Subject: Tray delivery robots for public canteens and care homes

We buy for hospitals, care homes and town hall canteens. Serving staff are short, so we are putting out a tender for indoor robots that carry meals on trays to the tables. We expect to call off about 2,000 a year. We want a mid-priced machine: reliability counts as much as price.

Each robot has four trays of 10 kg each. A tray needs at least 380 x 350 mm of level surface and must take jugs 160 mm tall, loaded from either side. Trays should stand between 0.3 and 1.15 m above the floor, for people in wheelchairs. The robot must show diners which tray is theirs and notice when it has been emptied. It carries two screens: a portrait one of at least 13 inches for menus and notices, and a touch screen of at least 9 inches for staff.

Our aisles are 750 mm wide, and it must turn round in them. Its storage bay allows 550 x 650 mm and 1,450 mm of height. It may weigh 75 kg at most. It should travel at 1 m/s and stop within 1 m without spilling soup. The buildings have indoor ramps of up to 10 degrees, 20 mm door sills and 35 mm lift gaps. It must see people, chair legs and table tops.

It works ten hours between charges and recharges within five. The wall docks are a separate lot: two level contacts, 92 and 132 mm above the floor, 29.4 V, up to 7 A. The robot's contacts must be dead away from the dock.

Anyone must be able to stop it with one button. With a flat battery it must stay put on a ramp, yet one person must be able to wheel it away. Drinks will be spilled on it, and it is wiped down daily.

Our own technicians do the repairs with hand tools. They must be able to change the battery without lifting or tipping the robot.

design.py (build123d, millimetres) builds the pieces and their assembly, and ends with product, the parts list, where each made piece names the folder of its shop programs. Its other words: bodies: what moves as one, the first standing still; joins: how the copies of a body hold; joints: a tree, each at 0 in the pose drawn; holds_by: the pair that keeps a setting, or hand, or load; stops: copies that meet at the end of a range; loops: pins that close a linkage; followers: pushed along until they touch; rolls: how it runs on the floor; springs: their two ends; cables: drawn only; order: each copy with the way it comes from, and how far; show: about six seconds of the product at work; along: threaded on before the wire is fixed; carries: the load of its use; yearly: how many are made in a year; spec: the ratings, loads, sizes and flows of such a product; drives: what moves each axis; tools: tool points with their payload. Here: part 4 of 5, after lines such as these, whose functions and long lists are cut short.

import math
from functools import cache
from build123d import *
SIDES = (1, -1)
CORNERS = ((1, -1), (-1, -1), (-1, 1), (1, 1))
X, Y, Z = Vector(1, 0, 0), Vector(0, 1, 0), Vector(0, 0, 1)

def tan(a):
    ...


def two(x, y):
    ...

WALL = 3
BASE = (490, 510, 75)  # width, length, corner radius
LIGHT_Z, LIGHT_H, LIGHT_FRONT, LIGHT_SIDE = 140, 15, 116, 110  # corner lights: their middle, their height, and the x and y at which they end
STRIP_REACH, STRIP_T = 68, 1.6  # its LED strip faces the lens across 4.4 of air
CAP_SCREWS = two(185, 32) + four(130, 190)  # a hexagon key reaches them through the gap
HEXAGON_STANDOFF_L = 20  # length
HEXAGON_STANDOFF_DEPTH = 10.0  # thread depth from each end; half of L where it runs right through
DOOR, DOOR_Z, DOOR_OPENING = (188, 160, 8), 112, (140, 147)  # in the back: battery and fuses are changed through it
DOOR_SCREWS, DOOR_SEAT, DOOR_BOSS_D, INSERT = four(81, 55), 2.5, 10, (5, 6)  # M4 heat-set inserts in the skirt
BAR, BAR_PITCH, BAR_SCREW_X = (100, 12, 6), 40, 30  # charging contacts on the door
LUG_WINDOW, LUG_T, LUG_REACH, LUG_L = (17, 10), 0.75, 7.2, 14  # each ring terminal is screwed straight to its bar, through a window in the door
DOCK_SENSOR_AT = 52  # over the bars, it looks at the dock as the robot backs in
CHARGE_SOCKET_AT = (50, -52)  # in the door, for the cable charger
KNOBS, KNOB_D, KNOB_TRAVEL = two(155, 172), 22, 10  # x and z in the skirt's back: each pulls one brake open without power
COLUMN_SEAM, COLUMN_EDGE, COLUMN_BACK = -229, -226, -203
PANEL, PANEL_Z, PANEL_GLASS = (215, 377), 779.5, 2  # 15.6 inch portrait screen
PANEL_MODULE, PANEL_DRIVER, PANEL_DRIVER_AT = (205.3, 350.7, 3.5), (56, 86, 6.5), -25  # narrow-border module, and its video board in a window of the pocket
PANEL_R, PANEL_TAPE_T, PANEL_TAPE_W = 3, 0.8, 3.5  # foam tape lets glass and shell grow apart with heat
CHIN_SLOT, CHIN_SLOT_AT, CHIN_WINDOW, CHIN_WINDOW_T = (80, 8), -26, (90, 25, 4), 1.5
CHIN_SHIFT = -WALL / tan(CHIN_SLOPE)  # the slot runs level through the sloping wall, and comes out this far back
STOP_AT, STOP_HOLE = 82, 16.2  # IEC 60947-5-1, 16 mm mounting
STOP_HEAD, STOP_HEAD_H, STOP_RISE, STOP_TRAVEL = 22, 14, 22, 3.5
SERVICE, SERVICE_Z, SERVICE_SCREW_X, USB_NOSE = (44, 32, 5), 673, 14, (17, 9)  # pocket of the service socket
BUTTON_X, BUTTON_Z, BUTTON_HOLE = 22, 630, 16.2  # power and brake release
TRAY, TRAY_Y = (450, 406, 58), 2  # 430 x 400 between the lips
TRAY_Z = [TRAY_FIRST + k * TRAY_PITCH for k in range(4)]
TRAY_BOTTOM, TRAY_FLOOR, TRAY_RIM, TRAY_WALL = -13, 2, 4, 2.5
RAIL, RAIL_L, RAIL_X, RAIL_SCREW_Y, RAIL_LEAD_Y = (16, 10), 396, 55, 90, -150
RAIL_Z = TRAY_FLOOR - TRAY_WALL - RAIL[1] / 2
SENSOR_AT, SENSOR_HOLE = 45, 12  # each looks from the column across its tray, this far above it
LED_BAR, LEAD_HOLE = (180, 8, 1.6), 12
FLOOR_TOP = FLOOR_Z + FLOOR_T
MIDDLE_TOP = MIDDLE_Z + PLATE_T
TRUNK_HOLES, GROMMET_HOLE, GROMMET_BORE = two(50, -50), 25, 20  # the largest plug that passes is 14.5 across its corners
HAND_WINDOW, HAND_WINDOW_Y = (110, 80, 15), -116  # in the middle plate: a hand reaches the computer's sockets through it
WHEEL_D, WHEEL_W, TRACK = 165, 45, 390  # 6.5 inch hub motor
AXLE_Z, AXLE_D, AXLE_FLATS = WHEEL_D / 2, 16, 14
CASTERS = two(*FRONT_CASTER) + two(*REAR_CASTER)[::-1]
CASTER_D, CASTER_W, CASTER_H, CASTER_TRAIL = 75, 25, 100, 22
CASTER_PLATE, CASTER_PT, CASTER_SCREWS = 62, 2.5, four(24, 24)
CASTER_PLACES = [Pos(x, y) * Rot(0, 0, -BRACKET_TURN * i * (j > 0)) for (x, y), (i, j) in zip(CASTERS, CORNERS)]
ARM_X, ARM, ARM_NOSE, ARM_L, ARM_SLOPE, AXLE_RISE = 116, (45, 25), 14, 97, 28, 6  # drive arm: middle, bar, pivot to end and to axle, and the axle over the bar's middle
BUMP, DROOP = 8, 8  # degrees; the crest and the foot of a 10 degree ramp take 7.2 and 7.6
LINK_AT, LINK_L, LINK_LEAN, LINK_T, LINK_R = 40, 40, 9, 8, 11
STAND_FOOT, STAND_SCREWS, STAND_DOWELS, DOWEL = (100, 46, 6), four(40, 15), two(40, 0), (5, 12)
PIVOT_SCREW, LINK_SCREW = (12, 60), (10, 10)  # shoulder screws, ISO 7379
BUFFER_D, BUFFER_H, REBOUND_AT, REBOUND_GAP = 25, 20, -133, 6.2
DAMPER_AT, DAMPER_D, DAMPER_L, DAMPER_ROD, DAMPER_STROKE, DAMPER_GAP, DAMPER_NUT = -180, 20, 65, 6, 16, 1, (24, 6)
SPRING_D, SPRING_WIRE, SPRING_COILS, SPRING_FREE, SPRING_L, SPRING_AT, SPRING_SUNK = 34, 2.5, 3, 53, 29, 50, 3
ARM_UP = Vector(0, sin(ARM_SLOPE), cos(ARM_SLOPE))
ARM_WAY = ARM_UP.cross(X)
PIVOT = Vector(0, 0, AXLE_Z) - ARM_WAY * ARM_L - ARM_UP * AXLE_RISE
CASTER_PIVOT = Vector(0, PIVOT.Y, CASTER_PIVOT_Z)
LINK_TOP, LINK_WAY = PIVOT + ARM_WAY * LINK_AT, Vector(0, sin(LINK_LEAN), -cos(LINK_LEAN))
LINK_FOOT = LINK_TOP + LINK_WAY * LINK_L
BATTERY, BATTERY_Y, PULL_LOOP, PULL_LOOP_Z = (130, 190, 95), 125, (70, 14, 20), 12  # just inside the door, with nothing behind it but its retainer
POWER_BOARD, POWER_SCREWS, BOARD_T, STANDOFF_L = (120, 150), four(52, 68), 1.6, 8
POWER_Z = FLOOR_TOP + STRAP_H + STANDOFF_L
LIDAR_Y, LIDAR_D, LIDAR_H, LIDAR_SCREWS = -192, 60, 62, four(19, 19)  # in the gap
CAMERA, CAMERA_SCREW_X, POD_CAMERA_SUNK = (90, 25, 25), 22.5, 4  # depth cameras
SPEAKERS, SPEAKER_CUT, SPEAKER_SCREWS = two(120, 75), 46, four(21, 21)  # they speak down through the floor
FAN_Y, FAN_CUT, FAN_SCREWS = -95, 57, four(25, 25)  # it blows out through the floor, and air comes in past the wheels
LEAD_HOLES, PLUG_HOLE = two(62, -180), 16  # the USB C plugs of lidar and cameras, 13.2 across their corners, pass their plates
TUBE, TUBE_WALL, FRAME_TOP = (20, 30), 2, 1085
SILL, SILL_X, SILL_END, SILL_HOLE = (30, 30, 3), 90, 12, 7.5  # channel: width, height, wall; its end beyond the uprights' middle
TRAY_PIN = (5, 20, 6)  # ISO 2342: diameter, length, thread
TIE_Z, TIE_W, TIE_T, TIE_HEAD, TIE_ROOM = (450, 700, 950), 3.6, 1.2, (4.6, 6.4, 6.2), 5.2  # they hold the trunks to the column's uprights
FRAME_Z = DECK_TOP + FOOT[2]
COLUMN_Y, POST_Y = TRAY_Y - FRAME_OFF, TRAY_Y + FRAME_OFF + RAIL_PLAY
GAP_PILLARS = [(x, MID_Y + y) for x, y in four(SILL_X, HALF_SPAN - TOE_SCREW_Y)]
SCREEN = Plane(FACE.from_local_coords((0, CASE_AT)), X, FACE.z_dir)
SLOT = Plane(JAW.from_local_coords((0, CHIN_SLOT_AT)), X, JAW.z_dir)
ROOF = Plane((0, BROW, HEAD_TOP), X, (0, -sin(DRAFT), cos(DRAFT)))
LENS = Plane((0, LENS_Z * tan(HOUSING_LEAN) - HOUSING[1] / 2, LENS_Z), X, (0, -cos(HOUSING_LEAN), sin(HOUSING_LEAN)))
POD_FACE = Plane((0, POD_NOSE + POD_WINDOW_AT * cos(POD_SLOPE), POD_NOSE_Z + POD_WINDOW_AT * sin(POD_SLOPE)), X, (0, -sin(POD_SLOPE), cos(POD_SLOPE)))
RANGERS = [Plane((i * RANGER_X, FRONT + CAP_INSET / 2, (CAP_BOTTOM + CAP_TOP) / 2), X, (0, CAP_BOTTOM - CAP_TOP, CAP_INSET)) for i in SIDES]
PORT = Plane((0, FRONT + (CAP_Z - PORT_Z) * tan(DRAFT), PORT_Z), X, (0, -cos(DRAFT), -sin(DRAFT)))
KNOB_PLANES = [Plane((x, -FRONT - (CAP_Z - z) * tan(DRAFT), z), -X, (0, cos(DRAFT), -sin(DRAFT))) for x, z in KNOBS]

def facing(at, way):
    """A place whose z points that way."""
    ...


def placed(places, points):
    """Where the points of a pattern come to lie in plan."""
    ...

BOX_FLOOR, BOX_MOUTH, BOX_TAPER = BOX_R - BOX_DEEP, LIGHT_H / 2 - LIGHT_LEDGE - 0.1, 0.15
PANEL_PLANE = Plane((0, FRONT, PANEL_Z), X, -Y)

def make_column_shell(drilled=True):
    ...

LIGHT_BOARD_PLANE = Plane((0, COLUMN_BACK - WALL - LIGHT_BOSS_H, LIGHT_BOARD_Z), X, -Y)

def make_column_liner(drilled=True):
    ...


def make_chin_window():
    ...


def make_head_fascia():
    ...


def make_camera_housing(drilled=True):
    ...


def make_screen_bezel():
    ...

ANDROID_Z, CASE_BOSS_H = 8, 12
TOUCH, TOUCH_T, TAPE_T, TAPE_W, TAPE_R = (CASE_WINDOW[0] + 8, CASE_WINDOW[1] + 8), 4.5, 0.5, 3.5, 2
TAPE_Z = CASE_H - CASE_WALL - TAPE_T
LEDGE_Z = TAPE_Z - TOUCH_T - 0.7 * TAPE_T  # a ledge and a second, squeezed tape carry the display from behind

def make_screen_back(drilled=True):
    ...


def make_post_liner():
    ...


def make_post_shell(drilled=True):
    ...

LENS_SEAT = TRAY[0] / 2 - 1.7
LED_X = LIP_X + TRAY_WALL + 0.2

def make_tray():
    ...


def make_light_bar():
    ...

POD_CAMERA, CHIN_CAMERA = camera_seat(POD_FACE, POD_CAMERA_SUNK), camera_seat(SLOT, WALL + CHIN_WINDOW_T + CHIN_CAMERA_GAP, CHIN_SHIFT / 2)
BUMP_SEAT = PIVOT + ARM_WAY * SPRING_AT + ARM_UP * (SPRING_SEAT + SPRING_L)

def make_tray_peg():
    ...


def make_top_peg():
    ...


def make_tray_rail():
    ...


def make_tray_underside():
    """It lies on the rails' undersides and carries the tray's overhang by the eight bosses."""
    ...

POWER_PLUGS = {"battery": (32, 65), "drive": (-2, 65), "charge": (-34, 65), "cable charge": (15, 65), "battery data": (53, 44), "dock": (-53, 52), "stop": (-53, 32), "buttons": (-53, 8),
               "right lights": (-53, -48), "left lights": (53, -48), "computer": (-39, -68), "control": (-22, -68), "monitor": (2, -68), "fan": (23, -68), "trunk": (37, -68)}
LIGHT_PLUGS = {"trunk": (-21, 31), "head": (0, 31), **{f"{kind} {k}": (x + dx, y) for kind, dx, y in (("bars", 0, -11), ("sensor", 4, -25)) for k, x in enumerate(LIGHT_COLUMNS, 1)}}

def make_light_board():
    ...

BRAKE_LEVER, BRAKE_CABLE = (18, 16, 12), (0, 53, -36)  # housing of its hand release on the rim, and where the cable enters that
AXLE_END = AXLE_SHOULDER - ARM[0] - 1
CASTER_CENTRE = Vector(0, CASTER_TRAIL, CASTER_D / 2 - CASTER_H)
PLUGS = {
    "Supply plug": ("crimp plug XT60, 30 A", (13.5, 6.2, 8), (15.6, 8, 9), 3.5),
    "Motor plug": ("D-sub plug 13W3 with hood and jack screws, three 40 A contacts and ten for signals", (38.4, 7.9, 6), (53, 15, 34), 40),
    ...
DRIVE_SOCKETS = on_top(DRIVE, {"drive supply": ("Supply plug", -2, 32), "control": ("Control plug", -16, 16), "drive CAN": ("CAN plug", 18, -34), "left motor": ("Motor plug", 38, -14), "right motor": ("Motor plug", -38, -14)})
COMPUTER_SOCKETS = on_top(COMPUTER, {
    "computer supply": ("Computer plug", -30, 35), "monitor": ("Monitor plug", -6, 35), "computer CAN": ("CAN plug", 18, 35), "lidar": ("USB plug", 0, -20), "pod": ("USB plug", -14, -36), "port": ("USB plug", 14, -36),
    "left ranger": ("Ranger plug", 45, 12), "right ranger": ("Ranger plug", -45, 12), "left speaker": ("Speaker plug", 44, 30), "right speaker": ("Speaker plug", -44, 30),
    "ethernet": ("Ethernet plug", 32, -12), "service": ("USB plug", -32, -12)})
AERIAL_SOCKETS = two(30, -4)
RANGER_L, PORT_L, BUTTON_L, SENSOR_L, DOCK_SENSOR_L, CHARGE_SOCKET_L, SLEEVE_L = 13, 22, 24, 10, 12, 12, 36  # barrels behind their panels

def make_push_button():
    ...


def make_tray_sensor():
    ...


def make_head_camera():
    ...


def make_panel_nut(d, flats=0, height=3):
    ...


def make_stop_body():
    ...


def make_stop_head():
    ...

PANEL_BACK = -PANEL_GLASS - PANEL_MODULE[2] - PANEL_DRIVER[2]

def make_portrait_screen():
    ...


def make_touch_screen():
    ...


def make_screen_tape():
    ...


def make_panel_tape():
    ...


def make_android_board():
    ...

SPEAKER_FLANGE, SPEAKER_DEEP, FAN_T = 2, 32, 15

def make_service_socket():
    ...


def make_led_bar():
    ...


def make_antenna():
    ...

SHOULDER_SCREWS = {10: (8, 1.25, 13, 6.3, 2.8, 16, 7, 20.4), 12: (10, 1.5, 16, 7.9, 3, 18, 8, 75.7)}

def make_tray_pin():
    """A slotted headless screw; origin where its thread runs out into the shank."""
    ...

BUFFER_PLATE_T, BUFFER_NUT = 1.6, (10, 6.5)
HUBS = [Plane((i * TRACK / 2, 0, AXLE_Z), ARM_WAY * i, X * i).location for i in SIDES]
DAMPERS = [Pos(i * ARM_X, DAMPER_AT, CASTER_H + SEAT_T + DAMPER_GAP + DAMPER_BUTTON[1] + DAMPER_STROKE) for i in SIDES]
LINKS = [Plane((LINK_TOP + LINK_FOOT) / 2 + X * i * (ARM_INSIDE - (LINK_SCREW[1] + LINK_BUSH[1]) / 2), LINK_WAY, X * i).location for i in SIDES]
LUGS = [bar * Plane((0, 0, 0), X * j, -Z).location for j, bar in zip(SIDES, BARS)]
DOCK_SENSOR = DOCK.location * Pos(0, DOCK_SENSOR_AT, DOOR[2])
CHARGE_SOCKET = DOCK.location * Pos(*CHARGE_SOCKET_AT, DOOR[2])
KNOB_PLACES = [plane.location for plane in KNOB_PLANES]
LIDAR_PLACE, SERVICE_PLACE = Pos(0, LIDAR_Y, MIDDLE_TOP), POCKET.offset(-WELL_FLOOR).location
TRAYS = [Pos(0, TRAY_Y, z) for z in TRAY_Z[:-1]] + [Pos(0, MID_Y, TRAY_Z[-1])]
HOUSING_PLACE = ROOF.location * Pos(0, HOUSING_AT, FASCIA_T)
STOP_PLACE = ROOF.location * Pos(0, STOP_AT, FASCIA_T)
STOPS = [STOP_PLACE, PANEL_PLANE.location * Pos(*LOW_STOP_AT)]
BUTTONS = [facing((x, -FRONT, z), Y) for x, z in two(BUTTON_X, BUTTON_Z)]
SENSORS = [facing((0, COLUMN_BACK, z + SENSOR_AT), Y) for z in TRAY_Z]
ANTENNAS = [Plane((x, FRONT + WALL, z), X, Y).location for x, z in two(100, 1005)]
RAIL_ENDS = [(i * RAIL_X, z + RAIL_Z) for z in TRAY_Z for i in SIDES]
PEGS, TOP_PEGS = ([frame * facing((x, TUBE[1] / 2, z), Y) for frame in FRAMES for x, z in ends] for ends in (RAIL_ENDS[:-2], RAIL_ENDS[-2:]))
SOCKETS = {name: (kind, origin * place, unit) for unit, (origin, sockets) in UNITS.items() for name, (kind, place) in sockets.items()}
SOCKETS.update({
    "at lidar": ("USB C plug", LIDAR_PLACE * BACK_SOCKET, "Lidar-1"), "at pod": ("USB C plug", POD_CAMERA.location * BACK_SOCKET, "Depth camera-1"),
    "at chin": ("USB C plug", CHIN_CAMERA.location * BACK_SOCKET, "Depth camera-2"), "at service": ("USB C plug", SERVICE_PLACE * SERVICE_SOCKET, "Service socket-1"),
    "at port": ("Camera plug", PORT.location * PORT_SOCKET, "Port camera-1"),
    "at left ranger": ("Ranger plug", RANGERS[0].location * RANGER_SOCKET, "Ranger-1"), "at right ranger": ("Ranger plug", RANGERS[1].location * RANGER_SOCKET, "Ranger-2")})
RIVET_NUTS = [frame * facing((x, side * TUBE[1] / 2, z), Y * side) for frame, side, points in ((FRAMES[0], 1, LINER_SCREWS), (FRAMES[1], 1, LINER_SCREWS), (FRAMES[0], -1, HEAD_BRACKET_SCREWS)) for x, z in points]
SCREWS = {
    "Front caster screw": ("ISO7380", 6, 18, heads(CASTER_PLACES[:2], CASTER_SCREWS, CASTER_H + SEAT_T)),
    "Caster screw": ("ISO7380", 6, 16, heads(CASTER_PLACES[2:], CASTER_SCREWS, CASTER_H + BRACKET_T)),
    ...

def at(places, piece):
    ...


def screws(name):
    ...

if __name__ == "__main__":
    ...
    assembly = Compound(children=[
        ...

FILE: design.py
        LIGHT_BOARD_PLANE.location * make_light_board(),  # Light board-1
        make_column_liner(),  # Column liner-1
        make_post_liner(),  # Post liner-1
        SERVICE_PLACE * make_service_socket(),  # Service socket-1
        *at(PEGS, make_tray_peg()),  # Tray peg
        *at(TOP_PEGS, make_top_peg()),  # Top peg
        *at([facing((x, TRAY_Y + RAIL_L / 2, z), Y) for x, z in RAIL_ENDS[:-2]], make_tray_pin()),  # Tray pin
        *at(TRAYS, make_tray()),  # Tray
        *at([tray * Pos(0, 0, TRAY_BOTTOM) for tray in TRAYS], make_tray_underside()),  # Tray underside
        *at([tray * Pos(i * RAIL_X, 0, RAIL_Z) for tray in TRAYS for i in SIDES], make_tray_rail()),  # Tray rail
        *at([tray * Plane((i * LENS_SEAT, 0, 0), Y, X * i).location for tray in TRAYS for i in SIDES], make_light_bar()),  # Light bar
        *at([tray * Plane((i * (LED_X + 0.1), 0, 0), Y, X * i).location for tray in TRAYS for i in SIDES], make_led_bar()),  # LED bar
        *at(SENSORS, make_tray_sensor()),  # Tray sensor
        make_column_shell(),  # Column shell-1
        PANEL_PLANE.offset(-PANEL_GLASS - PANEL_TAPE_T).location * make_panel_tape(),  # Panel tape-1
        PANEL_PLANE.location * make_portrait_screen(),  # Portrait screen-1
        SLOT.location * Pos(0, CHIN_SHIFT, -WALL - CHIN_WINDOW_T) * make_chin_window(),  # Chin window-1
        *at(ANTENNAS, make_antenna()),  # Antenna
        SCREEN.location * make_screen_back(),  # Screen back-1
        SCREEN.location * make_screen_bezel(),  # Screen bezel-1
        *at([SCREEN.offset(z).location for z in (TAPE_Z, LEDGE_Z)], make_screen_tape()),  # Screen tape
        SCREEN.offset(TAPE_Z - TOUCH_T).location * make_touch_screen(),  # Touch screen-1
        SCREEN.offset(ANDROID_Z).location * make_android_board(),  # Android board-1
        ROOF.location * make_head_fascia(),  # Head fascia-1
        HOUSING_PLACE * make_camera_housing(),  # Camera housing-1
        HOUSING_PLACE * LENS.location * make_head_camera(),  # Head camera-1
        *at(STOPS, make_stop_body()),  # Stop button body
        *at(STOPS, make_stop_head()),  # Stop button head
        make_post_shell(),  # Post shell-1
        BUTTONS[0] * make_push_button(),  # Release button-1
        BUTTONS[1] * make_push_button(),  # Power button-1
        *at([place * Pos(0, 0, -WALL - 3) for place in (PORT.location, ROOF.location * Pos(0, STOP_AT), *BUTTONS, DOCK_SENSOR, CHARGE_SOCKET, *KNOB_PLACES, STOPS[1])], make_panel_nut(16)),  # Panel nut
        *screws("Front caster screw"),  # Front caster screw
        *screws("Caster screw"),  # Caster screw
        *screws("Bracket screw"),  # Bracket screw
        *screws("Stand screw"),  # Stand screw
        *screws("Buffer screw"),  # Buffer screw
        *screws("Floor screw"),  # Floor screw
        *screws("Middle screw"),  # Middle screw
        *screws("Gap screw"),  # Gap screw
        *screws("Deck screw"),  # Deck screw
        *screws("Clamp screw"),  # Clamp screw
        *screws("Foot screw"),  # Foot screw
        *screws("Sill screw"),  # Sill screw
        *screws("Tray bolt"),  # Tray bolt
        *screws("Strap screw"),  # Strap screw
        *screws("Retainer screw"),  # Retainer screw
        *screws("Bay screw"),  # Bay screw
        *screws("Skirt screw"),  # Skirt screw
        *screws("Standoff screw"),  # Standoff screw
        *screws("Cap screw"),  # Cap screw
        *screws("Cover screw"),  # Cover screw
        *screws("Pod bracket screw"),  # Pod bracket screw
        *screws("Head bracket screw"),  # Head bracket screw
        *screws("Liner screw"),  # Liner screw
        *screws("Rail screw"),  # Rail screw
        *screws("Bar screw"),  # Bar screw
        *screws("Terminal screw"),  # Terminal screw
        *screws("Door screw"),  # Door screw
        *screws("Fan screw"),  # Fan screw
        *screws("Board screw"),  # Board screw
        *screws("Speaker screw"),  # Speaker screw
        *screws("Camera screw"),  # Camera screw
        *screws("Socket screw"),  # Socket screw
        *screws("Lidar screw"),  # Lidar screw
        *screws("Pod screw"),  # Pod screw
        *screws("Rim screw"),  # Rim screw
        *screws("Column screw"),  # Column screw
        *screws("Post screw"),  # Post screw
        *screws("Screen screw"),  # Screen screw
        *screws("Housing screw"),  # Housing screw
        *screws("Bezel screw"),  # Bezel screw
        *screws("Tray screw"),  # Tray screw
        *screws("Light board screw"),  # Light board screw
        *screws("Android screw"),  # Android screw
    ])


# ---------------------------------------------------------------- harness

def lead(d, *points, finish="black rubber", first="chassis", bend=3.5):
    """A cable along straight runs through the points, bent at so many diameters."""
    p = [Vector(q) for q in points]
    ways = [(b - a).normalized() for a, b in zip(p, p[1:])]
    through = [(p[0], ways[0])]
    for corner, a, b in zip(p[1:], ways, ways[1:]):
        run = bend * d * tan(a.get_angle(b) / 2)
        through += [(corner - a * run, a), (corner + b * run, b)]
    through.append((p[-1], ways[-1]))
    return {"d": d, "finish": finish, "through": [[first if k == 0 else "chassis", [round(v, 2) for v in q], [round(v, 4) for v in way]] for k, (q, way) in enumerate(through)]}


def rise(x, y, low, high):
    return [(x, y, low), (x, y, high)]


def from_board(plug, z, dx=0, dy=0):
    x, y = POWER_PLUGS[plug]
    return rise(x + dx, y + dy + BATTERY_Y, POWER_Z + BOARD_T, z)


def to_board(*where):
    return from_board(*where)[::-1]


def plug_end(name, out=0):
    kind, place, unit = SOCKETS[name]
    return (place * Pos(0, 0, PLUGS[kind][2][2] + out)).position


def to_plug(name, z):
    end = plug_end(name)
    return [(end.X, end.Y, z), end]


def from_plug(name, z):
    return to_plug(name, z)[::-1]


def into(name, out):
    return [plug_end(name, out), plug_end(name)]


def out_of(name, out):
    return into(name, out)[::-1]


def from_light_board(plug, y, dx=0):
    start = LIGHT_BOARD_PLANE.from_local_coords((*LIGHT_PLUGS[plug], BOARD_T)) + X * dx
    return [start, Vector(start.X, y, start.Z)]


def down_the_column(plug, z, dx=0):
    """From the light board along the lane, and back toward the liner at that height."""
    start, corner = from_light_board(plug, LANE, dx)
    return [start, corner, (corner.X, LANE, z + math.copysign(32, corner.Z - z)), (dx, LANE + 8, z)]


def through_gap(side, dx, dy, low, high):
    """From the base to the deck, out of the lidar's forward view."""
    return rise(side * (TRUNK_HOLES[0][0] + dx), TRUNK_HOLES[0][1] + dy, low, high)


def up_the_column(side, dy, low, high):
    """Outside an upright, under the ties."""
    x = side * (RAIL_X + (TUBE[0] + TIE_ROOM) / 2)
    return [(x, COLUMN_Y + 35, low)] + rise(x, COLUMN_Y + dy, low, high)


def up_the_post(x, low, high):
    """Between the lower crossbar and the shell."""
    return rise(x, POST_Y + TUBE[1] / 2 + 3, low, 540) + rise(x, POST_Y + 3, 590, high)


def from_strip(i, j):
    """Out of a light box's open end."""
    return [(i * (BASE[0] / 2 - BASE[2] + BOX_FLOOR + STRIP_T - 0.2), j * (BASE[1] / 2 - BASE[2] - STRIP_REACH - out), LIGHT_Z) for out in (0, 17)]


def on(place, *points):
    return [(place * Pos(*p)).position for p in points]


RED, GREY, BLUE = "red plastic", "grey plastic", "blue plastic"
LANE = COLUMN_Y - TUBE[1] / 2 + 1  # the tray leads pass between the crossbars and the portrait screen
BATTERY_BACK = BATTERY_Y + BATTERY[1] / 2

HANDS = ((1, "left"), (-1, "right"))
CABLES = [
    lead(6, (48, BATTERY_BACK, 100), *rise(48, BATTERY_BACK + 23, 100, 182), *to_board("battery", 182), finish=RED),
    lead(3, (59, BATTERY_BACK, 120), *rise(59, BATTERY_BACK + 13, 120, 170), *to_board("battery data", 170), finish=GREY),
    lead(6, *from_board("drive", 191), *to_plug("drive supply", 191), finish=RED),
    lead(4, *from_board("control", 176), *to_plug("control", 176), finish="yellow plastic"),
    lead(4, *from_board("monitor", 168), (8, -20, 168), *to_plug("monitor", 168), finish=GREY),
    # The door's leads hang in loops, so that it can be set aside.
    *[lead(3, *from_board("charge", z, dx), *loop, *on(lug, *[(LUG_REACH, 0, LUG_L + out) for out in (11, 0)]), finish=finish)
      for lug, dx, z, loop, finish in ((LUGS[0], -2.5, 170, rise(-58, 229, 170, 80) + rise(-37, 238, 80, DOOR_Z + BAR_PITCH / 2), RED),
                                       (LUGS[1], 2.5, 163, rise(39, 238, 163, 56) + [(LUG_REACH, 238, 56)], "black plastic"))],
    lead(3, *from_board("dock", 178), *rise(-67, 234, 178, 100), *rise(-46, 240, 100, DOOR_Z + DOCK_SENSOR_AT), *on(DOCK_SENSOR, *[(0, 0, -DOCK_SENSOR_L - out) for out in (11, 0)]), finish=GREY),
    *[lead(2.5, *from_board("cable charge", z, dx), *rise(-84 + dx, 228 + dx, z, DOOR_Z + CHARGE_SOCKET_AT[1]), *on(CHARGE_SOCKET, *[(-dx, 0, -CHARGE_SOCKET_L - out) for out in (18 - dx, 0)]), finish=finish)
      for dx, z, finish in ((2.5, 186, RED), (-2.5, 189, "black plastic"))],
    # Each brake's release cable hangs in a bow, which takes up the arm's swing.
    *[lead(5, *on(hub * Pos(BRAKE_CABLE), *[(i * (BRAKE_LEVER[0] / 2 + out), 0, 0) for out in (0, 75)]), *on(knob, *[(0, 0, -SLEEVE_L - out) for out in (45, 0)]), first=f"{hand} carrier", bend=12)
      for (i, hand), hub, knob in zip(HANDS, HUBS, KNOB_PLACES)],
    # Each motor lead rises in a loop, which takes up the arm's swing.
    *[lead(7, (i * (TRACK / 2 + AXLE_END), 0, AXLE_Z), (i * 66, 0, AXLE_Z), (i * 66, 14, 152), *to_plug(f"{hand} motor", 152), first=f"{hand} carrier") for i, hand in HANDS],
    lead(4, *from_plug("drive CAN", 130), *to_plug("computer CAN", 130), finish=GREY),
    lead(4, *from_board("computer", 168), (-26, -20, 168), *to_plug("computer supply", 168), finish=RED),
    # The sensors' leads lie in service loops, so that each is plugged with its plate, bracket or cover in hand.
    lead(4, *out_of("at lidar", 28), *rise(4, -85, 158, 128), *to_plug("lidar", 128), finish=GREY),
    lead(3, *out_of("at pod", 12), *rise(-120, -228, 172, 150), *to_plug("pod", 150)),
    lead(3, *out_of("at port", 12), *rise(110, -222, 142, 165), *to_plug("port", 165)),
    *[lead(2.5, *out_of(f"at {hand} ranger", 6), *[(i * x, y, MIDDLE_TOP + 5) for x, y in ((150, -205), (150, -90), (120, -90))], (i * 112, -175, 216), *rise(*hole, 216, 170), *to_plug(f"{hand} ranger", 135))
      for (i, hand), hole in zip(HANDS, LEAD_HOLES)],
    *[lead(2.5, *rise(*p, FLOOR_TOP + SPEAKER_FLANGE + SPEAKER_DEEP, 162), (i * 76, 30, 162), (i * 60, -110, 162), *to_plug(f"{hand} speaker", 162)) for (i, hand), p in zip(HANDS, SPEAKERS)],
    *[lead(2.5, *from_strip(i, j), *[(i * x, y, z) for x, y in way], *to_board(f"{hand} lights", z, 0, j * 2.5), finish=RED)
      for i, hand in HANDS for j, way, z in ((1, [(222, 95), (110, 84)], 170), (-1, [(222, -95), (90, 50)], 187))],
    lead(2, (30, FAN_Y + 10, 48), *rise(39, FAN_Y + 10, 48, 166), *to_board("fan", 166), finish=RED),
    lead(4, *from_board("trunk", 172), *through_gap(1, -3.5, -1.5, 172, 306), *up_the_column(1, -2, 306, 1100), (-21, -228, 1100), *from_light_board("trunk", -230)[::-1], finish=RED),
    lead(5, *from_plug("ethernet", 170), *through_gap(1, 2.5, -3, 170, 314), *up_the_column(1, 5, 314, 1098), *rise(135, -244, 1098, 1140), *into("head ethernet", 24), finish=BLUE),
    lead(4, *from_plug("service", 181), (20, -60, 181), *through_gap(1, -2.5, 3.5, 181, 314), (0, 110, 314), *up_the_post(0, 314, plug_end("at service").Z), finish=GREY),
    lead(4, *from_board("stop", 178), (-64, 100, 178), *through_gap(-1, 3.5, -2, 178, 306), *up_the_column(-1, 3, 306, 1098), *rise(-135, -244, 1098, 1140), (-60, -215, 1150), *on(STOP_PLACE, (0, -60, -22), (0, -7.5, -22)), finish="yellow plastic"),
    # From the head's stop button to the low one: each contact's current goes out and back.
    lead(4, *on(STOPS[0], (-7.5, 0, -22), (-40, 0, -22), (-40, -60, -22)), *on(STOPS[1], (0, 130, -17), (0, 7.5, -17)), finish="yellow plastic"),
    *[lead(3, *from_board("buttons", z, 0, 4 * i), (-44, 100, z), *through_gap(-1, dx, dy, z, 302), (i * 41, 120, 302), *up_the_post(i * 41, 302, 750), *rise(i * BUTTON_X, 245, 750, BUTTON_Z + 8), finish=finish)
      for i, dx, dy, z, finish in ((-1, 0, 4.5, 183, RED), (1, -4, 1.5, 187, GREY))],
    lead(2, *rise(POWER_SCREWS[1][0], POWER_SCREWS[1][1] + BATTERY_Y, POWER_Z + BOARD_T + 1.6, 173), *through_gap(-1, -2, -4, 173, 329), *rise(*GAP_PILLARS[1], 329, FRAME_Z + SILL[2] + 3.3), finish="green plastic"),
    *[lead(2, *down_the_column(f"bars {k + 1}", z + RAIL_Z, 1.1 * i), *on(TRAYS[k], *[(i * x, y, RAIL_Z) for x, y in ((1.1, RAIL_LEAD_Y), (195, RAIL_LEAD_Y), (LED_X + 2, -138))], (i * (LED_X + 2), -LED_BAR[0] / 2, -3)), finish=RED)
      for k, z in enumerate(TRAY_Z) for i in SIDES],
    *[lead(2.5, *down_the_column(f"sensor {k + 1}", z + SENSOR_AT), (0, COLUMN_BACK - SENSOR_L, z + SENSOR_AT), finish=GREY) for k, z in enumerate(TRAY_Z)],
    lead(3.5, *from_light_board("head", -227), *rise(40, -230, 990, 1085), *rise(14, -232, 1085, 1005), (28, -211, 1005), (24, -219, 1108), *into("head", 42), finish=RED),
    lead(3, *out_of("at chin", 12), *rise(-34, -222, 1122, 1010), *rise(-12, -220, 1010, 1112), *into("chin", 16)),
    lead(1, *on(SCREEN.location, (52, -20, ANDROID_Z + BOARD_T), (52, -20, 13.1), (52, 20, 13.1), (52, 20, TAPE_Z - TOUCH_T + 0.2)), finish="orange plastic"),
    lead(2, *on(HOUSING_PLACE, (0, 2, 5), (0, 2, -30)), *into("head camera", 12)),
    lead(4, *on(PANEL_PLANE.location, *[(-13, PANEL_DRIVER_AT - 20, PANEL_BACK - out) for out in (0, 18)]), (-36, -225, 800), *rise(-36, LANE + 0.5, 845, 1110), *into("video", 36)),
    *[lead(1.2, *on(place, (0, 0, 1), (0, 0, 18)), (i * 100, -234, 1135), *on(SCREEN.location, (*p, -18), (*p, ANDROID_Z - 2.5))) for i, place, p in zip(SIDES, ANTENNAS, AERIAL_SOCKETS)],
]


# ---------------------------------------------------------------- product

def some(name, *numbers):
    return [f"{name}-{n}" for n in numbers]


def each(name, count, group=0):
    """The copies of one set, where all sets have that count."""
    return some(name, *range(group * count + 1, (group + 1) * count + 1))


def put(copies, way=None, travel=60, **more):
    step = {"put": [copies] if isinstance(copies, str) else copies, **more}
    return step if way is None else {**step, "from": [round(v, 5) for v in way], "travel": travel}


def drive_in(name, count=None, group=0, sunk=8):
    """Screws go in along their own axes."""
    places = SCREWS[name][3]
    count = count or len(places)
    return put(each(name, count, group), Plane(places[group * count]).z_dir, SCREWS[name][2] + sunk)


def tap(d, pitch, start, end, male=False):
    return {"male": male, "d": d, "pitch": pitch, "from": list(start), "to": list(end)}


def made(folder, material, finish, **more):
    return {"folder": folder, "material": material, "finish": finish, **more}


def bought(name, material, finish, grams, *threads, **more):
    return {"bought": name, "material": material, "finish": finish, "grams": grams, **({"threads": list(threads)} if threads else {}), **more}


WHITE, BLACK, OPAL, PAINT, STEEL = "#f2f2f2 plastic", "#1e1e20 plastic", "#62e68a plastic", "black paint", "mild steel S235"
MOTOR = "servo hub motor 6.5 inch, direct drive, 24 V 250 W, 9 N m rated, 20 N m peak, 1024-line encoder and Hall sensors, spring-applied holding brake 10 N m with hand release lever and release switch"
CASTER = "swivel caster, top plate 62 x 62 with holes for M6, 75 x 25 polyurethane, 60 kg"
STOP = "emergency stop button 16 mm, 22 mm head, twist release, 2 NC, push-on tabs"
BUFFER = f"rubber buffer {BUFFER_D} x {BUFFER_H}, one tapped hole M6, 55 Shore A"
DAMPER = f"hydraulic damper M{DAMPER_D} x 1.5, stroke {DAMPER_STROKE}, gas return 150 N, 20 N s/mm, relief at 600 N, POM button"
RELEASE = f"turn-to-lock pull knob M16 with Bowden cable, stroke {KNOB_TRAVEL}"
BUSH = "mild steel strip with sintered bronze and PTFE lining"
HUB_FIXED, HUB_TURNING = ("Hub axle", "Hub stator", "Hub winding", "Hub encoder", "Hub brake"), ("Hub shell", "Hub cover", "Hub rotor magnets", "Hub rotor yoke", "Hub seal", "Hub brake disc", "Tyre")
PLUG_OF = {socket: f"{kind}-{n}" for kind in PLUGS for n, socket in enumerate([name for name in SOCKETS if SOCKETS[name][0] == kind], 1)}
CASTER_NAMES = ("front left", "front right", "rear right", "rear left")
CASTER_CARRIERS = ("left caster arm", "right caster arm", "chassis", "chassis")


def shoulder_screw(d, length):
    thread, pitch, reach, neck, neck_l, head, high, grams = SHOULDER_SCREWS[d]
    return bought(f"shoulder screw {d} x {length}, M{thread}, ISO 7379, 12.9", "alloy steel", "blackened steel", grams, tap(thread, pitch, (0, 0, -neck_l), (0, 0, -reach), True))


def caster_arm_turn(angle):
    """How far the link turns the caster arm as the drive arm turns."""
    top, tail = PIVOT + (LINK_TOP - PIVOT).rotate(Axis.X, angle) - CASTER_PIVOT, LINK_FOOT - CASTER_PIVOT
    between = math.acos((top.length ** 2 + tail.length ** 2 - LINK_L ** 2) / (2 * top.length * tail.length))
    return round(tail.get_angle(top) - math.degrees(between), 1)


def hub_parts(k, names, rings):
    return [f"{name}-{k + 1}" for name in names] + each(f"Hub bearing {rings} ring", 2, k)


def caster_steps(k, screws):
    outward = [Vector(p) - Vector(CASTERS[k]) for p in placed(CASTER_PLACES[k:k + 1], CASTER_SCREWS)]
    ways = [[way * 2] if k > 1 else [way * 0.3, Y * way.Y * 4] for way in outward]  # in front they pass the web
    nuts = [put(nut, path=[[0, 0, -10]] + [[round(v, 2) for v in move] for move in way]) for nut, way in zip(each("Caster nut", 4, k), ways)]
    return [put([f"Caster {part}-{k + 1}" for part in ("plate", "fork", "wheel")], -Z, 80), drive_in(screws, 4, k % 2), *nuts]


def plug_in(*sockets, travel=20):
    return put([PLUG_OF[name] for name in sockets], Plane(SOCKETS[sockets[0]][1]).z_dir, travel)


def pivot_steps(n, inboard):
    return [put(f"Pivot screw-{n}", inboard, 85), put(f"Pivot washer-{n}", -inboard, 20), put(f"Pivot nut-{n}", -inboard, 20)]


def suspension_steps(k, side):
    """One side is built on the bench; a clamp holds the drive arm against its spring until the link is on."""
    n, upper, lower, inboard = k + 1, 2 * k + 1, 2 * k + 2, -X * side
    bushes = [[put(bush, X * j, 20) for bush, j in zip(each("Pivot bush", 2, pivot - 1), SIDES)] for pivot in (upper, lower)]
    buffers = [step for m, up in ((upper, ARM_UP), (lower, Z)) for step in (put([f"Buffer plate-{m}", f"Buffer rubber-{m}"], -up, 30), drive_in("Buffer screw", 1, m - 1))]
    return [
        {"group": f"drive arm {n}", "steps": [put(f"Drive arm-{n}"), *bushes[0]]},
        {"group": f"caster arm {n}", "steps": [put(f"Caster web-{n}"), put(f"Arm boss-{n}", -inboard, 20), put(f"Caster seat-{n}", Z, 20), *bushes[1], *caster_steps(k, "Front caster screw")]},
        {"group": f"link {n}", "steps": [put(f"Link-{n}"), put(each("Link bush", 2, k), -inboard, 15)]},
        {"group": f"damper {n}", "steps": [put([f"Damper body-{n}", f"Damper rod-{n}"]), put(f"Damper nut-{upper}", Z, 60)]},
        {"group": f"suspension {n}", "steps": [
            put(f"Stand foot-{n}"), put(each("Stand cheek", 2, k), Z, 20), put(f"Stand bridge-{n}", ARM_UP, 40), put(f"Damper bridge-{n}", Z, 60), *buffers,
            put(f"Suspension spring-{n}", -ARM_UP, 40), put(f"@drive arm {n}", path=[[round(v, 3) for v in way] for way in (ARM_UP * -4, ARM_WAY * 130)]), *pivot_steps(upper, inboard),
            put(f"@caster arm {n}", -Y, 190), *pivot_steps(lower, inboard), put(f"@link {n}", inboard, 40), put(each("Link screw", 2, k), inboard, 30),
            put(f"Damper nut-{lower}", -Y, 40), put(f"@damper {n}", Z, 50),
            put(hub_parts(k, HUB_FIXED, "inner") + hub_parts(k, HUB_TURNING, "outer"), -inboard, 80), put(f"Axle clamp-{n}", ARM_UP, 30), drive_in("Clamp screw", 4, k)]},
        put(f"@suspension {n}", Z, 60)]


def frame_group(k):
    nuts = [put(each("Rivet nut", 4, n), Plane(RIVET_NUTS[4 * n]).z_dir, 15) for n in range(k, 3, 2)]  # set after coating
    return {"group": f"frame {k + 1}", "steps": [put(f"Frame foot-{k + 1}"), put(each("Upright", 2, k), Z, 30), put(each("Crossbar", 2, k), Y, 40), put(each("Tray peg", 6, k) + each("Top peg", 2, k), Y * SIDES[k], 15), *nuts]}


def tray_group(k):
    left, right = 2 * k + 1, 2 * k + 2
    return {"group": f"tray {k + 1}", "steps": [
        put(f"Tray-{k + 1}"), put(each("LED bar", 2, k), -Z, 25), put(f"Light bar-{left}", X, 10), put(f"Light bar-{right}", -X, 10), put(each("Tray rail", 2, k), -Z, 20),
        put(f"Tray underside-{k + 1}", -Z, 20), drive_in("Tray screw", 8, k), drive_in("Rail screw", 4, k)]}


LIGHT_CORNERS = [("Corner light-1", (1, -1)), ("Mirrored corner light-1", (-1, -1)), ("Corner light-2", (-1, 1)), ("Mirrored corner light-2", (1, 1))]

product = {
    "name": "Tray delivery robot with two screens",
    "yearly": 2000,
    "pieces": {
        "Floor plate": made("floor_plate", STEEL, PAINT),
        "Middle plate": made("middle_plate", "aluminium 5052-H32", "aluminium"),
        "Deck plate": made("deck_plate", "aluminium 5052-H32", "aluminium"),
        "Pillar": made("pillar", "free-cutting steel 11SMnPb30", "zinc steel"),
        "Gap pillar": made("gap_pillar", "free-cutting steel 11SMnPb30", "blackened steel"),
        "Caster bracket": made("caster_bracket", STEEL, "zinc steel"),
        "Stand foot": made("stand_foot", STEEL, "zinc steel"),
        "Stand cheek": made("stand_cheek", STEEL, "zinc steel"),
        "Stand bridge": made("stand_bridge", STEEL, "zinc steel"),
        "Damper bridge": made("damper_bridge", STEEL, "zinc steel"),
        "Caster web": made("caster_web", STEEL, "zinc steel"),
        "Caster seat": made("caster_seat", STEEL, "zinc steel"),
        "Arm boss": made("arm_boss", STEEL, "zinc steel"),
        "Link": made("link", STEEL, "zinc steel"),
        "Suspension spring": made("suspension_spring", "spring steel", "steel"),
        "Drive arm": made("drive_arm", "aluminium 6061-T6", "aluminium"),
        "Axle clamp": made("axle_clamp", STEEL, "zinc steel"),
        "Battery pad": made("battery_pad", "foam", "dark grey foam"),
        "Battery strap": made("battery_strap", "galvanised steel DX51D", "zinc steel"),
        "Battery retainer": made("battery_retainer", "galvanised steel DX51D", "zinc steel"),
        "Pod bracket": made("pod_bracket", "galvanised steel DX51D", "zinc steel"),
        "Head bracket": made("head_bracket", "galvanised steel DX51D", "zinc steel"),
        "Power board": made("power_board", "FR4", "green plastic"),
        "Light board": made("light_board", "FR4", "green plastic"),
        "Charging bar": made("charging_bar", "brass C360", "nickel"),
        "Frame foot": made("frame_foot", STEEL, PAINT),
        "Upright": made("upright", STEEL, PAINT),
        "Crossbar": made("crossbar", STEEL, PAINT),
        "Tray peg": made("tray_peg", STEEL, PAINT),
        "Top peg": made("top_peg", STEEL, PAINT),
        "Sill": made("sill", STEEL, "zinc steel"),
        "Tray rail": made("tray_rail", "aluminium 6061-T6", "aluminium"),
        "Skirt": made("skirt", "ABS", WHITE),
        "Corner light": made("corner_light", "PC", OPAL),
        "Mirrored corner light": made("corner_light_right", "PC", OPAL),
        "Light box": made("light_box", "ABS", WHITE),
        "Battery door": made("battery_door", "ABS V0", BLACK),
        "Base cap": made("base_cap", "ABS", BLACK),
        "Sensor pod": made("sensor_pod", "ABS", BLACK),
        "Pod window": made("pod_window", "acrylic", "#303034 plastic"),
        "Deck rim": made("deck_rim", "ABS", WHITE),
        "Deck cover": made("deck_cover", "ABS", BLACK),
        "Column shell": made("column_shell", "ABS", WHITE),
        "Column liner": made("column_liner", "ABS", BLACK),
        "Chin window": made("chin_window", "acrylic", "#18181a plastic"),
        "Screen back": made("screen_back", "ABS", BLACK),
        "Screen bezel": made("screen_bezel", "ABS", BLACK),
        "Screen tape": made("screen_tape", "foam", "dark grey foam"),
        "Panel tape": made("panel_tape", "foam", "dark grey foam"),
        "Head fascia": made("head_fascia", "acrylic", BLACK),
        "Camera housing": made("camera_housing", "ABS", "#dcdcde plastic"),
        "Post shell": made("post_shell", "ABS", WHITE),
        "Post liner": made("post_liner", "ABS", BLACK),
        "Tray": made("tray", "ABS", "#28282a plastic"),
        "Tray underside": made("tray_underside", "aluminium 5052-H32", PAINT),
        "Light bar": made("light_bar", "PC", OPAL),
        "Hub axle": bought(MOTOR, "steel", "steel", 185),
        "Hub stator": bought(MOTOR, "electrical steel", "steel", 1200),
        "Hub winding": bought(MOTOR, "copper", "copper", 480),
        "Hub encoder": bought(MOTOR, "FR4", "green plastic", 8),
        "Hub rotor magnets": bought(MOTOR, "neodymium", "nickel", 255),
        "Hub rotor yoke": bought(MOTOR, "mild steel", "steel", 380),
        "Hub shell": bought(MOTOR, "aluminium", "aluminium", 270),
        "Hub cover": bought(MOTOR, "aluminium", "aluminium", 180),
        "Hub brake": bought(MOTOR, "steel", "zinc steel", 850),
        "Hub brake disc": bought(MOTOR, "friction composite", "dark grey", 25),
        "Hub seal": bought(MOTOR, "rubber NBR", "black rubber", 2),
        "Hub bearing inner ring": bought(MOTOR, "bearing steel", "steel", 14),
        "Hub bearing outer ring": bought(MOTOR, "bearing steel", "steel", 25),
        "Tyre": bought(MOTOR, "rubber", "black rubber", 420),
        "Caster plate": bought(CASTER, "zinc steel", "zinc steel", 130),
        "Caster fork": bought(CASTER, "zinc steel", "zinc steel", 180),
        "Caster wheel": bought(CASTER, "polyurethane", "grey", 95),
        "Battery": bought("lithium-ion battery pack 25.9 V 25 Ah, 7S5P of 21700 cells, with protection board, thermistor, charge gauge on RS-485 and pull loop", "lithium cells", "blue plastic", 3400),
        "Servo drive": bought("two-channel servo driver 24 V, 2 x 15 A, 30 A peak, CAN, with separate logic supply, safe stop 1, safe torque off, brake outputs and brake release input", "aluminium", "dark grey paint", 420),
        "Navigation computer": bought("navigation computer 9 to 36 V 12 W, with inertial unit, CAN, RS-485, inputs and outputs, and audio amplifier", "aluminium", "aluminium", 650),
        **{kind: bought(name, "PA6", "#e8e4d8 plastic", grams) for kind, (name, nose, grip, grams) in PLUGS.items()},
        "Lidar": bought("2D lidar scanner, 25 m, USB C 5 V 2 W", "PC", BLACK, 170, *[tap(3, 0.5, (*p, 0), (*p, 6)) for p in LIDAR_SCREWS]),
        "Depth camera": bought("colour depth camera 90 x 25 x 25, USB C 5 V 2 W", "aluminium", "dark grey paint", 75, *[tap(3, 0.5, (*p, 0), (*p, 6)) for p in two(CAMERA_SCREW_X, 0)]),
        "Dock sensor": bought("infrared docking receiver, left and right eye, in an M16 barrel, 5 V 0.05 W", "PC", "#101012 plastic", 6, tap(16, 1, (0, 0, 0), (0, 0, -DOCK_SENSOR_L), True)),
        "Port camera": bought("floor camera in an M16 barrel, USB 5 V 0.5 W", "PC", "#101012 plastic", 12, tap(16, 1, (0, 0, 0), (0, 0, -PORT_L), True)),
        "Head camera": bought("camera module 7 mm, USB 5 V 0.4 W", "PC", "#101012 plastic", 1),
        "Ranger": bought("ultrasonic range sensor M18, 5 V 0.1 W", "PBT", "#141416 plastic", 12, tap(18, 1, (0, 0, 0), (0, 0, -RANGER_L), True)),
        "Ranger nut": bought("panel nut M18 x 1", "PA6", BLACK, 1, tap(18, 1, (0, 0, 0), (0, 0, 3))),
        "Panel nut": bought("panel nut M16 x 1", "nickel brass", "nickel", 3.5, tap(16, 1, (0, 0, 0), (0, 0, 3))),
        "Tray sensor": bought("infrared time-of-flight sensor 12 mm, 8 x 8 zones over 60 degrees, switching output, 12 V 0.2 W", "PC", BLACK, 3),
        "Speaker": bought("voice loudspeaker, 2 inch, square flange, 4 ohm 5 W", "zinc steel", "black paint", 106),
        "Fan": bought("axial fan 60 x 60 x 15, 12 V 1.5 W, 28 m3/h", "PBT", BLACK, 41),
        "Portrait screen": bought("LCD display 15.6 inch 1920 x 1080, narrow border, with cover glass, eDP, 12 V 7 W", "glass", "#2c2c2e plastic", 950),
        "Touch screen": bought("LCD touch display 10.1 inch 1280 x 720, 12 V 3 W", "glass", "#0c1424 plastic", 330),
        "Android board": bought("Android computer module with 4G and Wi-Fi, 12 V 5 W", "FR4", "green plastic", 90),
        "Antenna": bought("adhesive antenna, 4G and Wi-Fi", "FR4", BLACK, 2),
        "Corner LED strip": bought("flexible COB LED strip, green, 12 V 0.4 W", "polyimide", "white plastic", 4),
        "LED bar": bought("LED bar 180 x 8, green, 12 V 0.4 W", "FR4", "white plastic", 5),
        "Stop button body": bought(STOP, "PA6", "#c8c6c0 plastic", 12, tap(16, 1, (0, 0, 0), (0, 0, -12), True)),
        "Stop button head": bought(STOP, "PA6", "#d8201c plastic", 6),
        **{name: bought(f"flush metal push switch M16 with push-on tabs, {kind}", "stainless steel 304", "stainless steel", 16, tap(16, 1, (0, 0, 0), (0, 0, -BUTTON_L), True))
           for name, kind in (("Power button", "latching, 36 V 5 A"), ("Release button", "momentary, 36 V 3 A"))},
        "Ring terminal": bought("crimp ring terminal M4, angled 90 degrees, 1.5-2.5 mm2", "tinned copper", "tin", 1),
        "Service socket": bought("panel-mount USB A socket with USB C behind, M3 at 28", "PVC", BLACK, 12, *[tap(3, 0.5, (*p, 0), (*p, -6)) for p in two(SERVICE_SCREW_X, 0)]),
        "Pivot bush": bought("flanged composite bush 12 x 14 x 12, flange 20", BUSH, "tin-plated steel", 4.88),
        "Link bush": bought("flanged composite bush 10 x 12 x 9, flange 18", BUSH, "tin-plated steel", 3.39),
        "Pivot screw": shoulder_screw(*PIVOT_SCREW),
        "Link screw": shoulder_screw(*LINK_SCREW),
        "Tray pin": bought("slotted headless screw with shank M5 x 20, ISO 2342, with locking patch", "steel", "zinc steel", 2.9, tap(5, 0.8, (0, 0, 0), (0, 0, -TRAY_PIN[2]), True)),
        "Damper body": bought(DAMPER, "steel", "blackened steel", 115, tap(DAMPER_D, 1.5, (0, 0, 0), (0, 0, DAMPER_L), True)),
        "Damper rod": bought(DAMPER, "hardened steel", "chrome", 10),
        "Damper nut": bought("thin nut M20 x 1.5, 24 across flats", "steel", "blackened steel", 9, tap(DAMPER_D, 1.5, (0, 0, 0), (0, 0, DAMPER_NUT[1]))),
        "Release sleeve": bought(RELEASE, "nickel brass", "nickel", 50, tap(16, 1, (0, 0, 0), (0, 0, -SLEEVE_L), True)),
        "Release knob": bought(RELEASE, "stainless steel 304", "stainless steel", 35),
        "Charge socket": bought("panel socket GX16, 2 poles, 10 A", "nickel brass", "nickel", 12, tap(16, 1, (0, 0, 0), (0, 0, -CHARGE_SOCKET_L), True)),
        "Buffer plate": bought(BUFFER, "zinc steel", "zinc steel", 8, tap(6, 1, (0, 0, 0), (0, 0, BUFFER_NUT[1]))),
        "Buffer rubber": bought(BUFFER, "rubber NR", "black rubber", 10),
        "Grommet": bought("rubber grommet for a 25 mm hole, 25 x 20, 6 mm panel", "rubber", "black rubber", 2.8),
        "Rivet nut": bought("blind rivet nut M4, flat head, sheet 0.5-3, steel", "zinc steel", "zinc steel", 1.38, tap(4, 0.7, (0, 0, -5.5), (0, 0, -10))),  # drawn before its neck folds
        "Cable tie": bought("nylon cable tie, 3.6 wide and 140 long, 180 N", "pa66", "natural white nylon", 0.71, flexible=True),
        "Cap standoff": bought("hexagon standoff M4 x 20, female-female, 7 across flats, brass", "brass", "brass", 5.57, *[tap(4, 0.7, (0, 0, z), (0, 0, HEXAGON_STANDOFF_DEPTH)) for z in (0, HEXAGON_STANDOFF_L)]),
        "Caster nut": {"bought": "ISO7040 M6"},
        "Foot nut": {"bought": "CLINCH M6"},
        "Door insert": {"bought": f"INSERT M4x{INSERT[1]}"},
        "Pivot nut": {"bought": "ISO7040 M10"},
        "Pivot washer": {"bought": "ISO7089 M10"},
        "Terminal washer": {"bought": "DIN137 M4"},
        "Stand dowel": {"bought": f"ISO2338 {DOWEL[0]}x{DOWEL[1]}"},
        "Retainer nut": {"bought": "CLINCH M4"},
        "Clinch nut": {"bought": "CLINCH M3"},
        "Standoff": {"bought": f"STANDOFF M3x{STANDOFF_L}"},
        **{name: {"bought": f"{kind} {'' if kind == 'TAPPING' else 'M'}{d}x{length}", "finish": "blackened steel"} for name, (kind, d, length, places) in SCREWS.items()},
    },
    "bodies": {
        "chassis": ["Floor plate-1"],
        **{f"{hand} carrier": [f"Drive arm-{k + 1}", f"Axle clamp-{k + 1}", f"Link screw-{2 * k + 1}", *each("Pivot bush", 2, 2 * k), *each("Clamp screw", 4, k), *hub_parts(k, HUB_FIXED, "inner")] for k, (i, hand) in enumerate(HANDS)},
        **{f"{hand} caster arm": [*[f"{part}-{k + 1}" for part in ("Caster web", "Caster seat", "Arm boss", "Caster plate")], f"Link screw-{2 * k + 2}", *each("Pivot bush", 2, 2 * k + 1), *each("Front caster screw", 4, k), *each("Caster nut", 4, k)]
           for k, (i, hand) in enumerate(HANDS)},
        **{f"{hand} link": [f"Link-{k + 1}", *each("Link bush", 2, k)] for k, (i, hand) in enumerate(HANDS)},
        **{f"{hand} wheel": hub_parts(k, HUB_TURNING, "outer") for k, (i, hand) in enumerate(HANDS)},
        **{f"{name} caster {part}": [f"Caster {part}-{k + 1}"] for k, name in enumerate(CASTER_NAMES) for part in ("fork", "wheel")},
        **{f"{hand} {body}": [f"{piece}-{k + 1}"] for k, (i, hand) in enumerate(HANDS) for body, piece in (("damper", "Damper rod"), ("release", "Release knob"))},
        "stop button": ["Stop button head-1"],
        "low stop button": ["Stop button head-2"],
    },
    "joins": [
        *[[upright, f"Frame foot-{k + 1}", "weld"] for k in range(2) for upright in each("Upright", 2, k)],  # MIG fillets
        *[[upright, crossbar, "weld"] for k in range(2) for upright in each("Upright", 2, k) for crossbar in each("Crossbar", 2, k)],
        *[[peg, f"Upright-{n % 2 + 2 * k + 1}", "weld"] for k in range(2) for n, peg in enumerate(each("Tray peg", 6, k) + each("Top peg", 2, k))],
        *[[cheek, other, "weld"] for k in range(2) for cheek in each("Stand cheek", 2, k) for other in (f"Stand foot-{k + 1}", f"Stand bridge-{k + 1}", f"Damper bridge-{k + 1}")],
        *[[f"Caster web-{n}", f"{part}-{n}", "weld"] for n in (1, 2) for part in ("Caster seat", "Arm boss")],
        *[[bush, f"{part}-{k + 1}", "press"] for k in range(2) for m, part in enumerate(("Drive arm", "Arm boss")) for bush in each("Pivot bush", 2, 2 * k + m)],
        *[[bush, f"Link-{k + 1}", "press"] for k in range(2) for bush in each("Link bush", 2, k)],
        *[[dowel, "Floor plate-1", "press"] for dowel in each("Stand dowel", 4)],
        *[[copy, "Battery strap-1", "press"] for copy in each("Standoff", 4) + each("Retainer nut", 2)],
        *[[PLUG_OF[name], unit, "press"] for name, (kind, place, unit) in SOCKETS.items()],  # they latch and are let go by hand
        *[[nut, "Pod bracket-1", "press"] for nut in each("Clinch nut", 2)],
        *[[nut, "Deck plate-1", "press"] for nut in each("Foot nut", 8)],
        *[[insert, "Skirt-1", "press"] for insert in each("Door insert", 4)],  # their knurls are melted in
        *[[nut, f"Upright-{k % 2 + (3 if k // 4 == 1 else 1)}", "crimp"] for k, nut in enumerate(each("Rivet nut", len(RIVET_NUTS)))],
        *[[tie, f"Upright-{k + 1}", "tie"] for k in range(2) for tie in each("Cable tie", len(TIE_Z), k)],
        # LED strips and bars, antennas, tapes, fascia and pad are self-adhesive; lenses, light boxes, windows, sensors and the head's camera are bonded
        *[[light, "Skirt-1", "glue"] for light, corner in LIGHT_CORNERS],
        *[[f"Light box-{n}", other, "glue"] for n in range(1, 5) for other in ("Skirt-1", f"Corner LED strip-{n}")],
        *[[copy, f"Tray-{k + 1}", "glue"] for k in range(4) for copy in each("Light bar", 2, k) + each("LED bar", 2, k)],
        *[[sensor, "Column liner-1", "glue"] for sensor in each("Tray sensor", 4)],
        *[[copy, "Column shell-1", "glue"] for copy in ("Panel tape-1", "Chin window-1", "Head fascia-1", *each("Antenna", 2))], ["Portrait screen-1", "Panel tape-1", "glue"],
        ["Pod window-1", "Sensor pod-1", "glue"], ["Screen tape-1", "Screen bezel-1", "glue"], ["Touch screen-1", "Screen tape-1", "glue"],
        ["Head camera-1", "Camera housing-1", "glue"], ["Screen tape-2", "Screen back-1", "glue"], ["Battery pad-1", "Battery retainer-1", "glue"],
    ],
    "joints": [
        *[{"name": f"{hand} suspension", "type": "hinge", "on": "chassis", "moves": f"{hand} carrier", "at": list(PIVOT + X * i * ARM_X), "axis": [1, 0, 0], "range": [-DROOP, BUMP]} for i, hand in HANDS],
        *[{"name": f"{hand} caster arm", "type": "hinge", "on": "chassis", "moves": f"{hand} caster arm", "at": list(CASTER_PIVOT + X * i * ARM_X), "axis": [1, 0, 0], "range": [caster_arm_turn(-DROOP), caster_arm_turn(BUMP)]} for i, hand in HANDS],
        *[{"name": f"{hand} link", "type": "hinge", "on": f"{hand} carrier", "moves": f"{hand} link", "at": list(LINK_TOP + X * link.position.X), "axis": [1, 0, 0]} for (i, hand), link in zip(HANDS, LINKS)],
        *[{"name": f"{hand} wheel", "type": "hinge", "on": f"{hand} carrier", "moves": f"{hand} wheel", "at": [i * TRACK / 2, 0, AXLE_Z], "axis": [1, 0, 0]} for i, hand in HANDS],
        *[{"name": f"{name} swivel", "type": "hinge", "on": body, "moves": f"{name} caster fork", "at": [*p, CASTER_H], "axis": [0, 0, 1]} for name, p, body in zip(CASTER_NAMES, CASTERS, CASTER_CARRIERS)],
        *[{"name": f"{name} caster", "type": "hinge", "on": f"{name} caster fork", "moves": f"{name} caster wheel", "at": list(Vector(*p, CASTER_H) + CASTER_CENTRE), "axis": [1, 0, 0]} for name, p in zip(CASTER_NAMES, CASTERS)],
        *[{"name": f"{hand} damper", "type": "slide", "on": "chassis", "moves": f"{hand} damper", "at": list(DAMPERS[k].position), "axis": [0, 0, 1], "range": [0, DAMPER_STROKE]} for k, (i, hand) in enumerate(HANDS)],
        *[{"name": f"{hand} release", "type": "slide", "on": "chassis", "moves": f"{hand} release", "at": list(KNOB_PLANES[k].origin), "axis": list(KNOB_PLANES[k].z_dir), "range": [0, KNOB_TRAVEL],
           "holds_by": [f"Release sleeve-{k + 1}", f"Release knob-{k + 1}"]} for k, (i, hand) in enumerate(HANDS)],  # a quarter turn locks it
        {"name": "stop button", "type": "slide", "on": "chassis", "moves": "stop button", "at": list(STOP_PLACE.position), "axis": list(-ROOF.z_dir), "range": [0, STOP_TRAVEL], "holds_by": ["Stop button body-1", "Stop button head-1"]},  # it latches inside, and a twist lets it go
        {"name": "low stop button", "type": "slide", "on": "chassis", "moves": "low stop button", "at": list(STOPS[1].position), "axis": [0, 1, 0], "range": [0, STOP_TRAVEL], "holds_by": ["Stop button body-2", "Stop button head-2"]},
    ],
    "loops": [{"between": [f"{hand} link", f"{hand} caster arm"], "at": list(LINK_FOOT + X * link.position.X), "axis": [1, 0, 0]} for (i, hand), link in zip(HANDS, LINKS)],
    "stops": [{"joint": f"{hand} suspension", "at": end, "between": [f"{part}-{k + 1}", f"Buffer rubber-{2 * k + n}"]}
              for k, (i, hand) in enumerate(HANDS) for end, part, n in ((BUMP, "Drive arm", 1), (-DROOP, "Caster seat", 2))],
    "followers": [{"joint": f"{hand} damper", "between": [f"Damper rod-{k + 1}", f"Caster seat-{k + 1}"], "toward": -1} for k, (i, hand) in enumerate(HANDS)],

    "springs": [{"copy": f"Suspension spring-{k + 1}", "from": [f"{hand} carrier", list(BUMP_SEAT + X * i * ARM_X - ARM_UP * SPRING_L)], "to": ["chassis", list(BUMP_SEAT + X * i * ARM_X)]} for k, (i, hand) in enumerate(HANDS)],
    # Fully loaded, a 10 degree ramp asks 8.3 N m of each wheel to climb, and 7.4 N m of each brake to stand. The drive brakes with 9 N m at most: over 10 the rear casters would lift.
    "drives": [{"joint": f"{hand} wheel", "by": [f"Hub stator-{k + 1}", f"Hub rotor magnets-{k + 1}"], "rated": 9, "peak": 20, "speed": 840, "brake": True} for k, (i, hand) in enumerate(HANDS)],
    "tools": [{"on": f"Tray-{k + 1}", "at": list(tray.position + Z * TRAY_FLOOR), "payload_kg": 10} for k, tray in enumerate(TRAYS)],
    "carries": [{"on": [f"Tray-{k + 1}"], "newtons": 100} for k in range(4)],
    "rolls": {"along": [0, -1, 0], "wheels": [[f"{hand} wheel", f"Tyre-{k + 1}"] for k, (i, hand) in enumerate(HANDS)] + [[f"{name} caster", f"Caster wheel-{k + 1}"] for k, name in enumerate(CASTER_NAMES)]},
    # Supply rails
    #   25.9 V, 30 A fuse: battery > power board > precharge resistor, then stop relay > servo drive (20 A peak) > both hub motors. Each motor lead carries phases, Hall sensors,
    #   encoder and brake; the drive opens the brakes with 24 V and holds them with 3 W each. A diode across the relay leads braking current back to the battery.
    #   25.9 V, 5 A fuse, then the power button: navigation computer (0.5 A), the servo drive's logic, the 12 V converter, and the contacts of both stop buttons.
    #   12 V, 3 A, from the power board: fan and corner lights; by the red trunk the light board, and from there tray sensors, LED bars, Android board and both screens.
    #   Each 12 V branch has a resettable fuse that suits its plug and lead.
    #   5 V, from the navigation computer: lidar, pod and port cameras, rangers, dock sensor; from the Android board: chin and head cameras.
    #   29.4 V, 7 A: charging bars > 10 A fuse and diode on the power board > battery; the diode keeps the bars dead off the dock.
    #   29.4 V, 3 A: charge socket > 5 A fuse and a diode of its own > battery; the cable charger wakes a pack that has cut off, wherever the robot stands.
    #   0 V is bonded to the chassis at one of the power board's screws, and by the green wire to the deck.
    # Stop: two buttons in series. One contact of each feeds the relay's coil, the other the drive's enable. Either alone starts a safe stop 1: the drive slows at 1 m/s2, 0.7 m from full speed,
    # then closes the brakes and takes the torque away. Only a loss of power drops the brakes on turning wheels. Ramps are driven at 0.5 m/s.
    # The computer reads the enable and the drive's supply, and so finds a welded relay; it closes the relay only after precharge and a reset on the screen.
    # The release button opens the brakes only while it is held, with the power on or off. With no supply at all the two knobs pull them open and lock;
    # a switch in each brake then keeps the drive from starting.
    # Signals: CAN from computer to servo drive; the monitor lead brings the battery's gauge, the dock's voltage and the dock sensor; Ethernet to the Android board,
    # and a serial line on to the light board; the computer drives both speakers.
    "cables": CABLES,
    # The harness is laid and plugged in as the pieces go on, and the ties are drawn once the trunks lie in the column
    "order": [
        put("Floor plate-1"), put(each("Stand dowel", 4), Z, 15),
        *[step for k in (2, 3) for step in ({"group": f"caster {k + 1}", "steps": [put(f"Caster bracket-{k - 1}"), *caster_steps(k, "Caster screw")]}, put(f"@caster {k + 1}", Z, 120))], drive_in("Bracket screw"),
        *[step for k, side in enumerate(SIDES) for step in suspension_steps(k, side)], drive_in("Stand screw"),
        put(["Servo drive-1", "Navigation computer-1", "Fan-1"] + each("Speaker", 2), Z, 170), drive_in("Bay screw"), drive_in("Fan screw"), drive_in("Speaker screw"),
        {"group": "strap", "steps": [put("Battery strap-1"), put(each("Standoff", 4), -Z, 20), put(each("Retainer nut", 2), -Y, 10), put("Power board-1", Z, 20), drive_in("Board screw")]},
        put("@strap", Z, 170), drive_in("Strap screw"), plug_in(*DRIVE_SOCKETS, *[name for name in COMPUTER_SOCKETS if name != "lidar"]),
        put(each("Pillar", 4), Z), drive_in("Floor screw"),
        *[{"group": f"light box {n}", "steps": [put(f"Light box-{n}"), put(f"Corner LED strip-{n}", Vector(corner).normalized(), 20)]} for n, corner in enumerate(CORNERS, 1)],
        {"group": "skirt", "steps": [
            put("Skirt-1"), *[step for k, (light, corner) in enumerate(LIGHT_CORNERS) for step in (put(light, Vector(corner).normalized(), 20), put(f"@light box {k + 1}", -Vector(corner).normalized(), 20))],
            put(each("Door insert", 4), Y, 12), put("Port camera-1", PORT.z_dir, 30), put("Panel nut-1", -PORT.z_dir, 25)]},
        # With the base still open from above, the skirt's leads are plugged and the release cables hooked into the brakes.
        put("@skirt", -Z, 220), drive_in("Skirt screw"), plug_in("at port"),
        *[put([f"Release sleeve-{n}", f"Release knob-{n}"], KNOB_PLANES[0].z_dir, 45) for n in (1, 2)], put(some("Panel nut", 7, 8), -KNOB_PLANES[0].z_dir, 40),
        {"group": "middle deck", "steps": [
            put("Middle plate-1"), put(each("Grommet", 4), Z, 12), put(each("Gap pillar", 4) + each("Cap standoff", len(CAP_SCREWS)) + ["Lidar-1"], Z, 50),
            drive_in("Gap screw"), drive_in("Standoff screw"), drive_in("Lidar screw"), plug_in("at lidar")]},
        # The free ends of trunks and ranger leads come up through the grommets; the lidar's lead is plugged through the hand window.
        put("@middle deck", Z, 80), drive_in("Middle screw"), put(PLUG_OF["lidar"], path=[[0, 0, 45], [0, HAND_WINDOW_Y - LIDAR_Y, 0], [0, 0, 160]]),
        {"group": "pod camera", "steps": [put("Pod bracket-1"), put(each("Clinch nut", 2), Y, 10), put("Depth camera-1", POD_CAMERA.z_dir, 40), drive_in("Camera screw", 2), plug_in("at pod")]},
        put("@pod camera", Z, 90), drive_in("Pod bracket screw"),
        {"group": "pod", "steps": [put("Sensor pod-1"), put("Pod window-1", POD_FACE.z_dir, 10)]}, put("@pod", -Y), drive_in("Pod screw"),
        {"group": "cap", "steps": [put("Base cap-1"), put(each("Ranger", 2), RANGERS[0].z_dir, 20), put(each("Ranger nut", 2), -RANGERS[0].z_dir, 15), plug_in("at left ranger", "at right ranger")]},
        put("@cap", Z, 100), drive_in("Cap screw"),
        {"group": "deck plate", "steps": [put("Deck plate-1"), put(each("Foot nut", 8), -Z, 10), put(some("Grommet", 5, 6), Z, 12)]},
        {"group": "deck", "steps": [put("Deck rim-1"), put("@deck plate", Z, 60), drive_in("Rim screw")]},
        put("@deck", Z, 30),
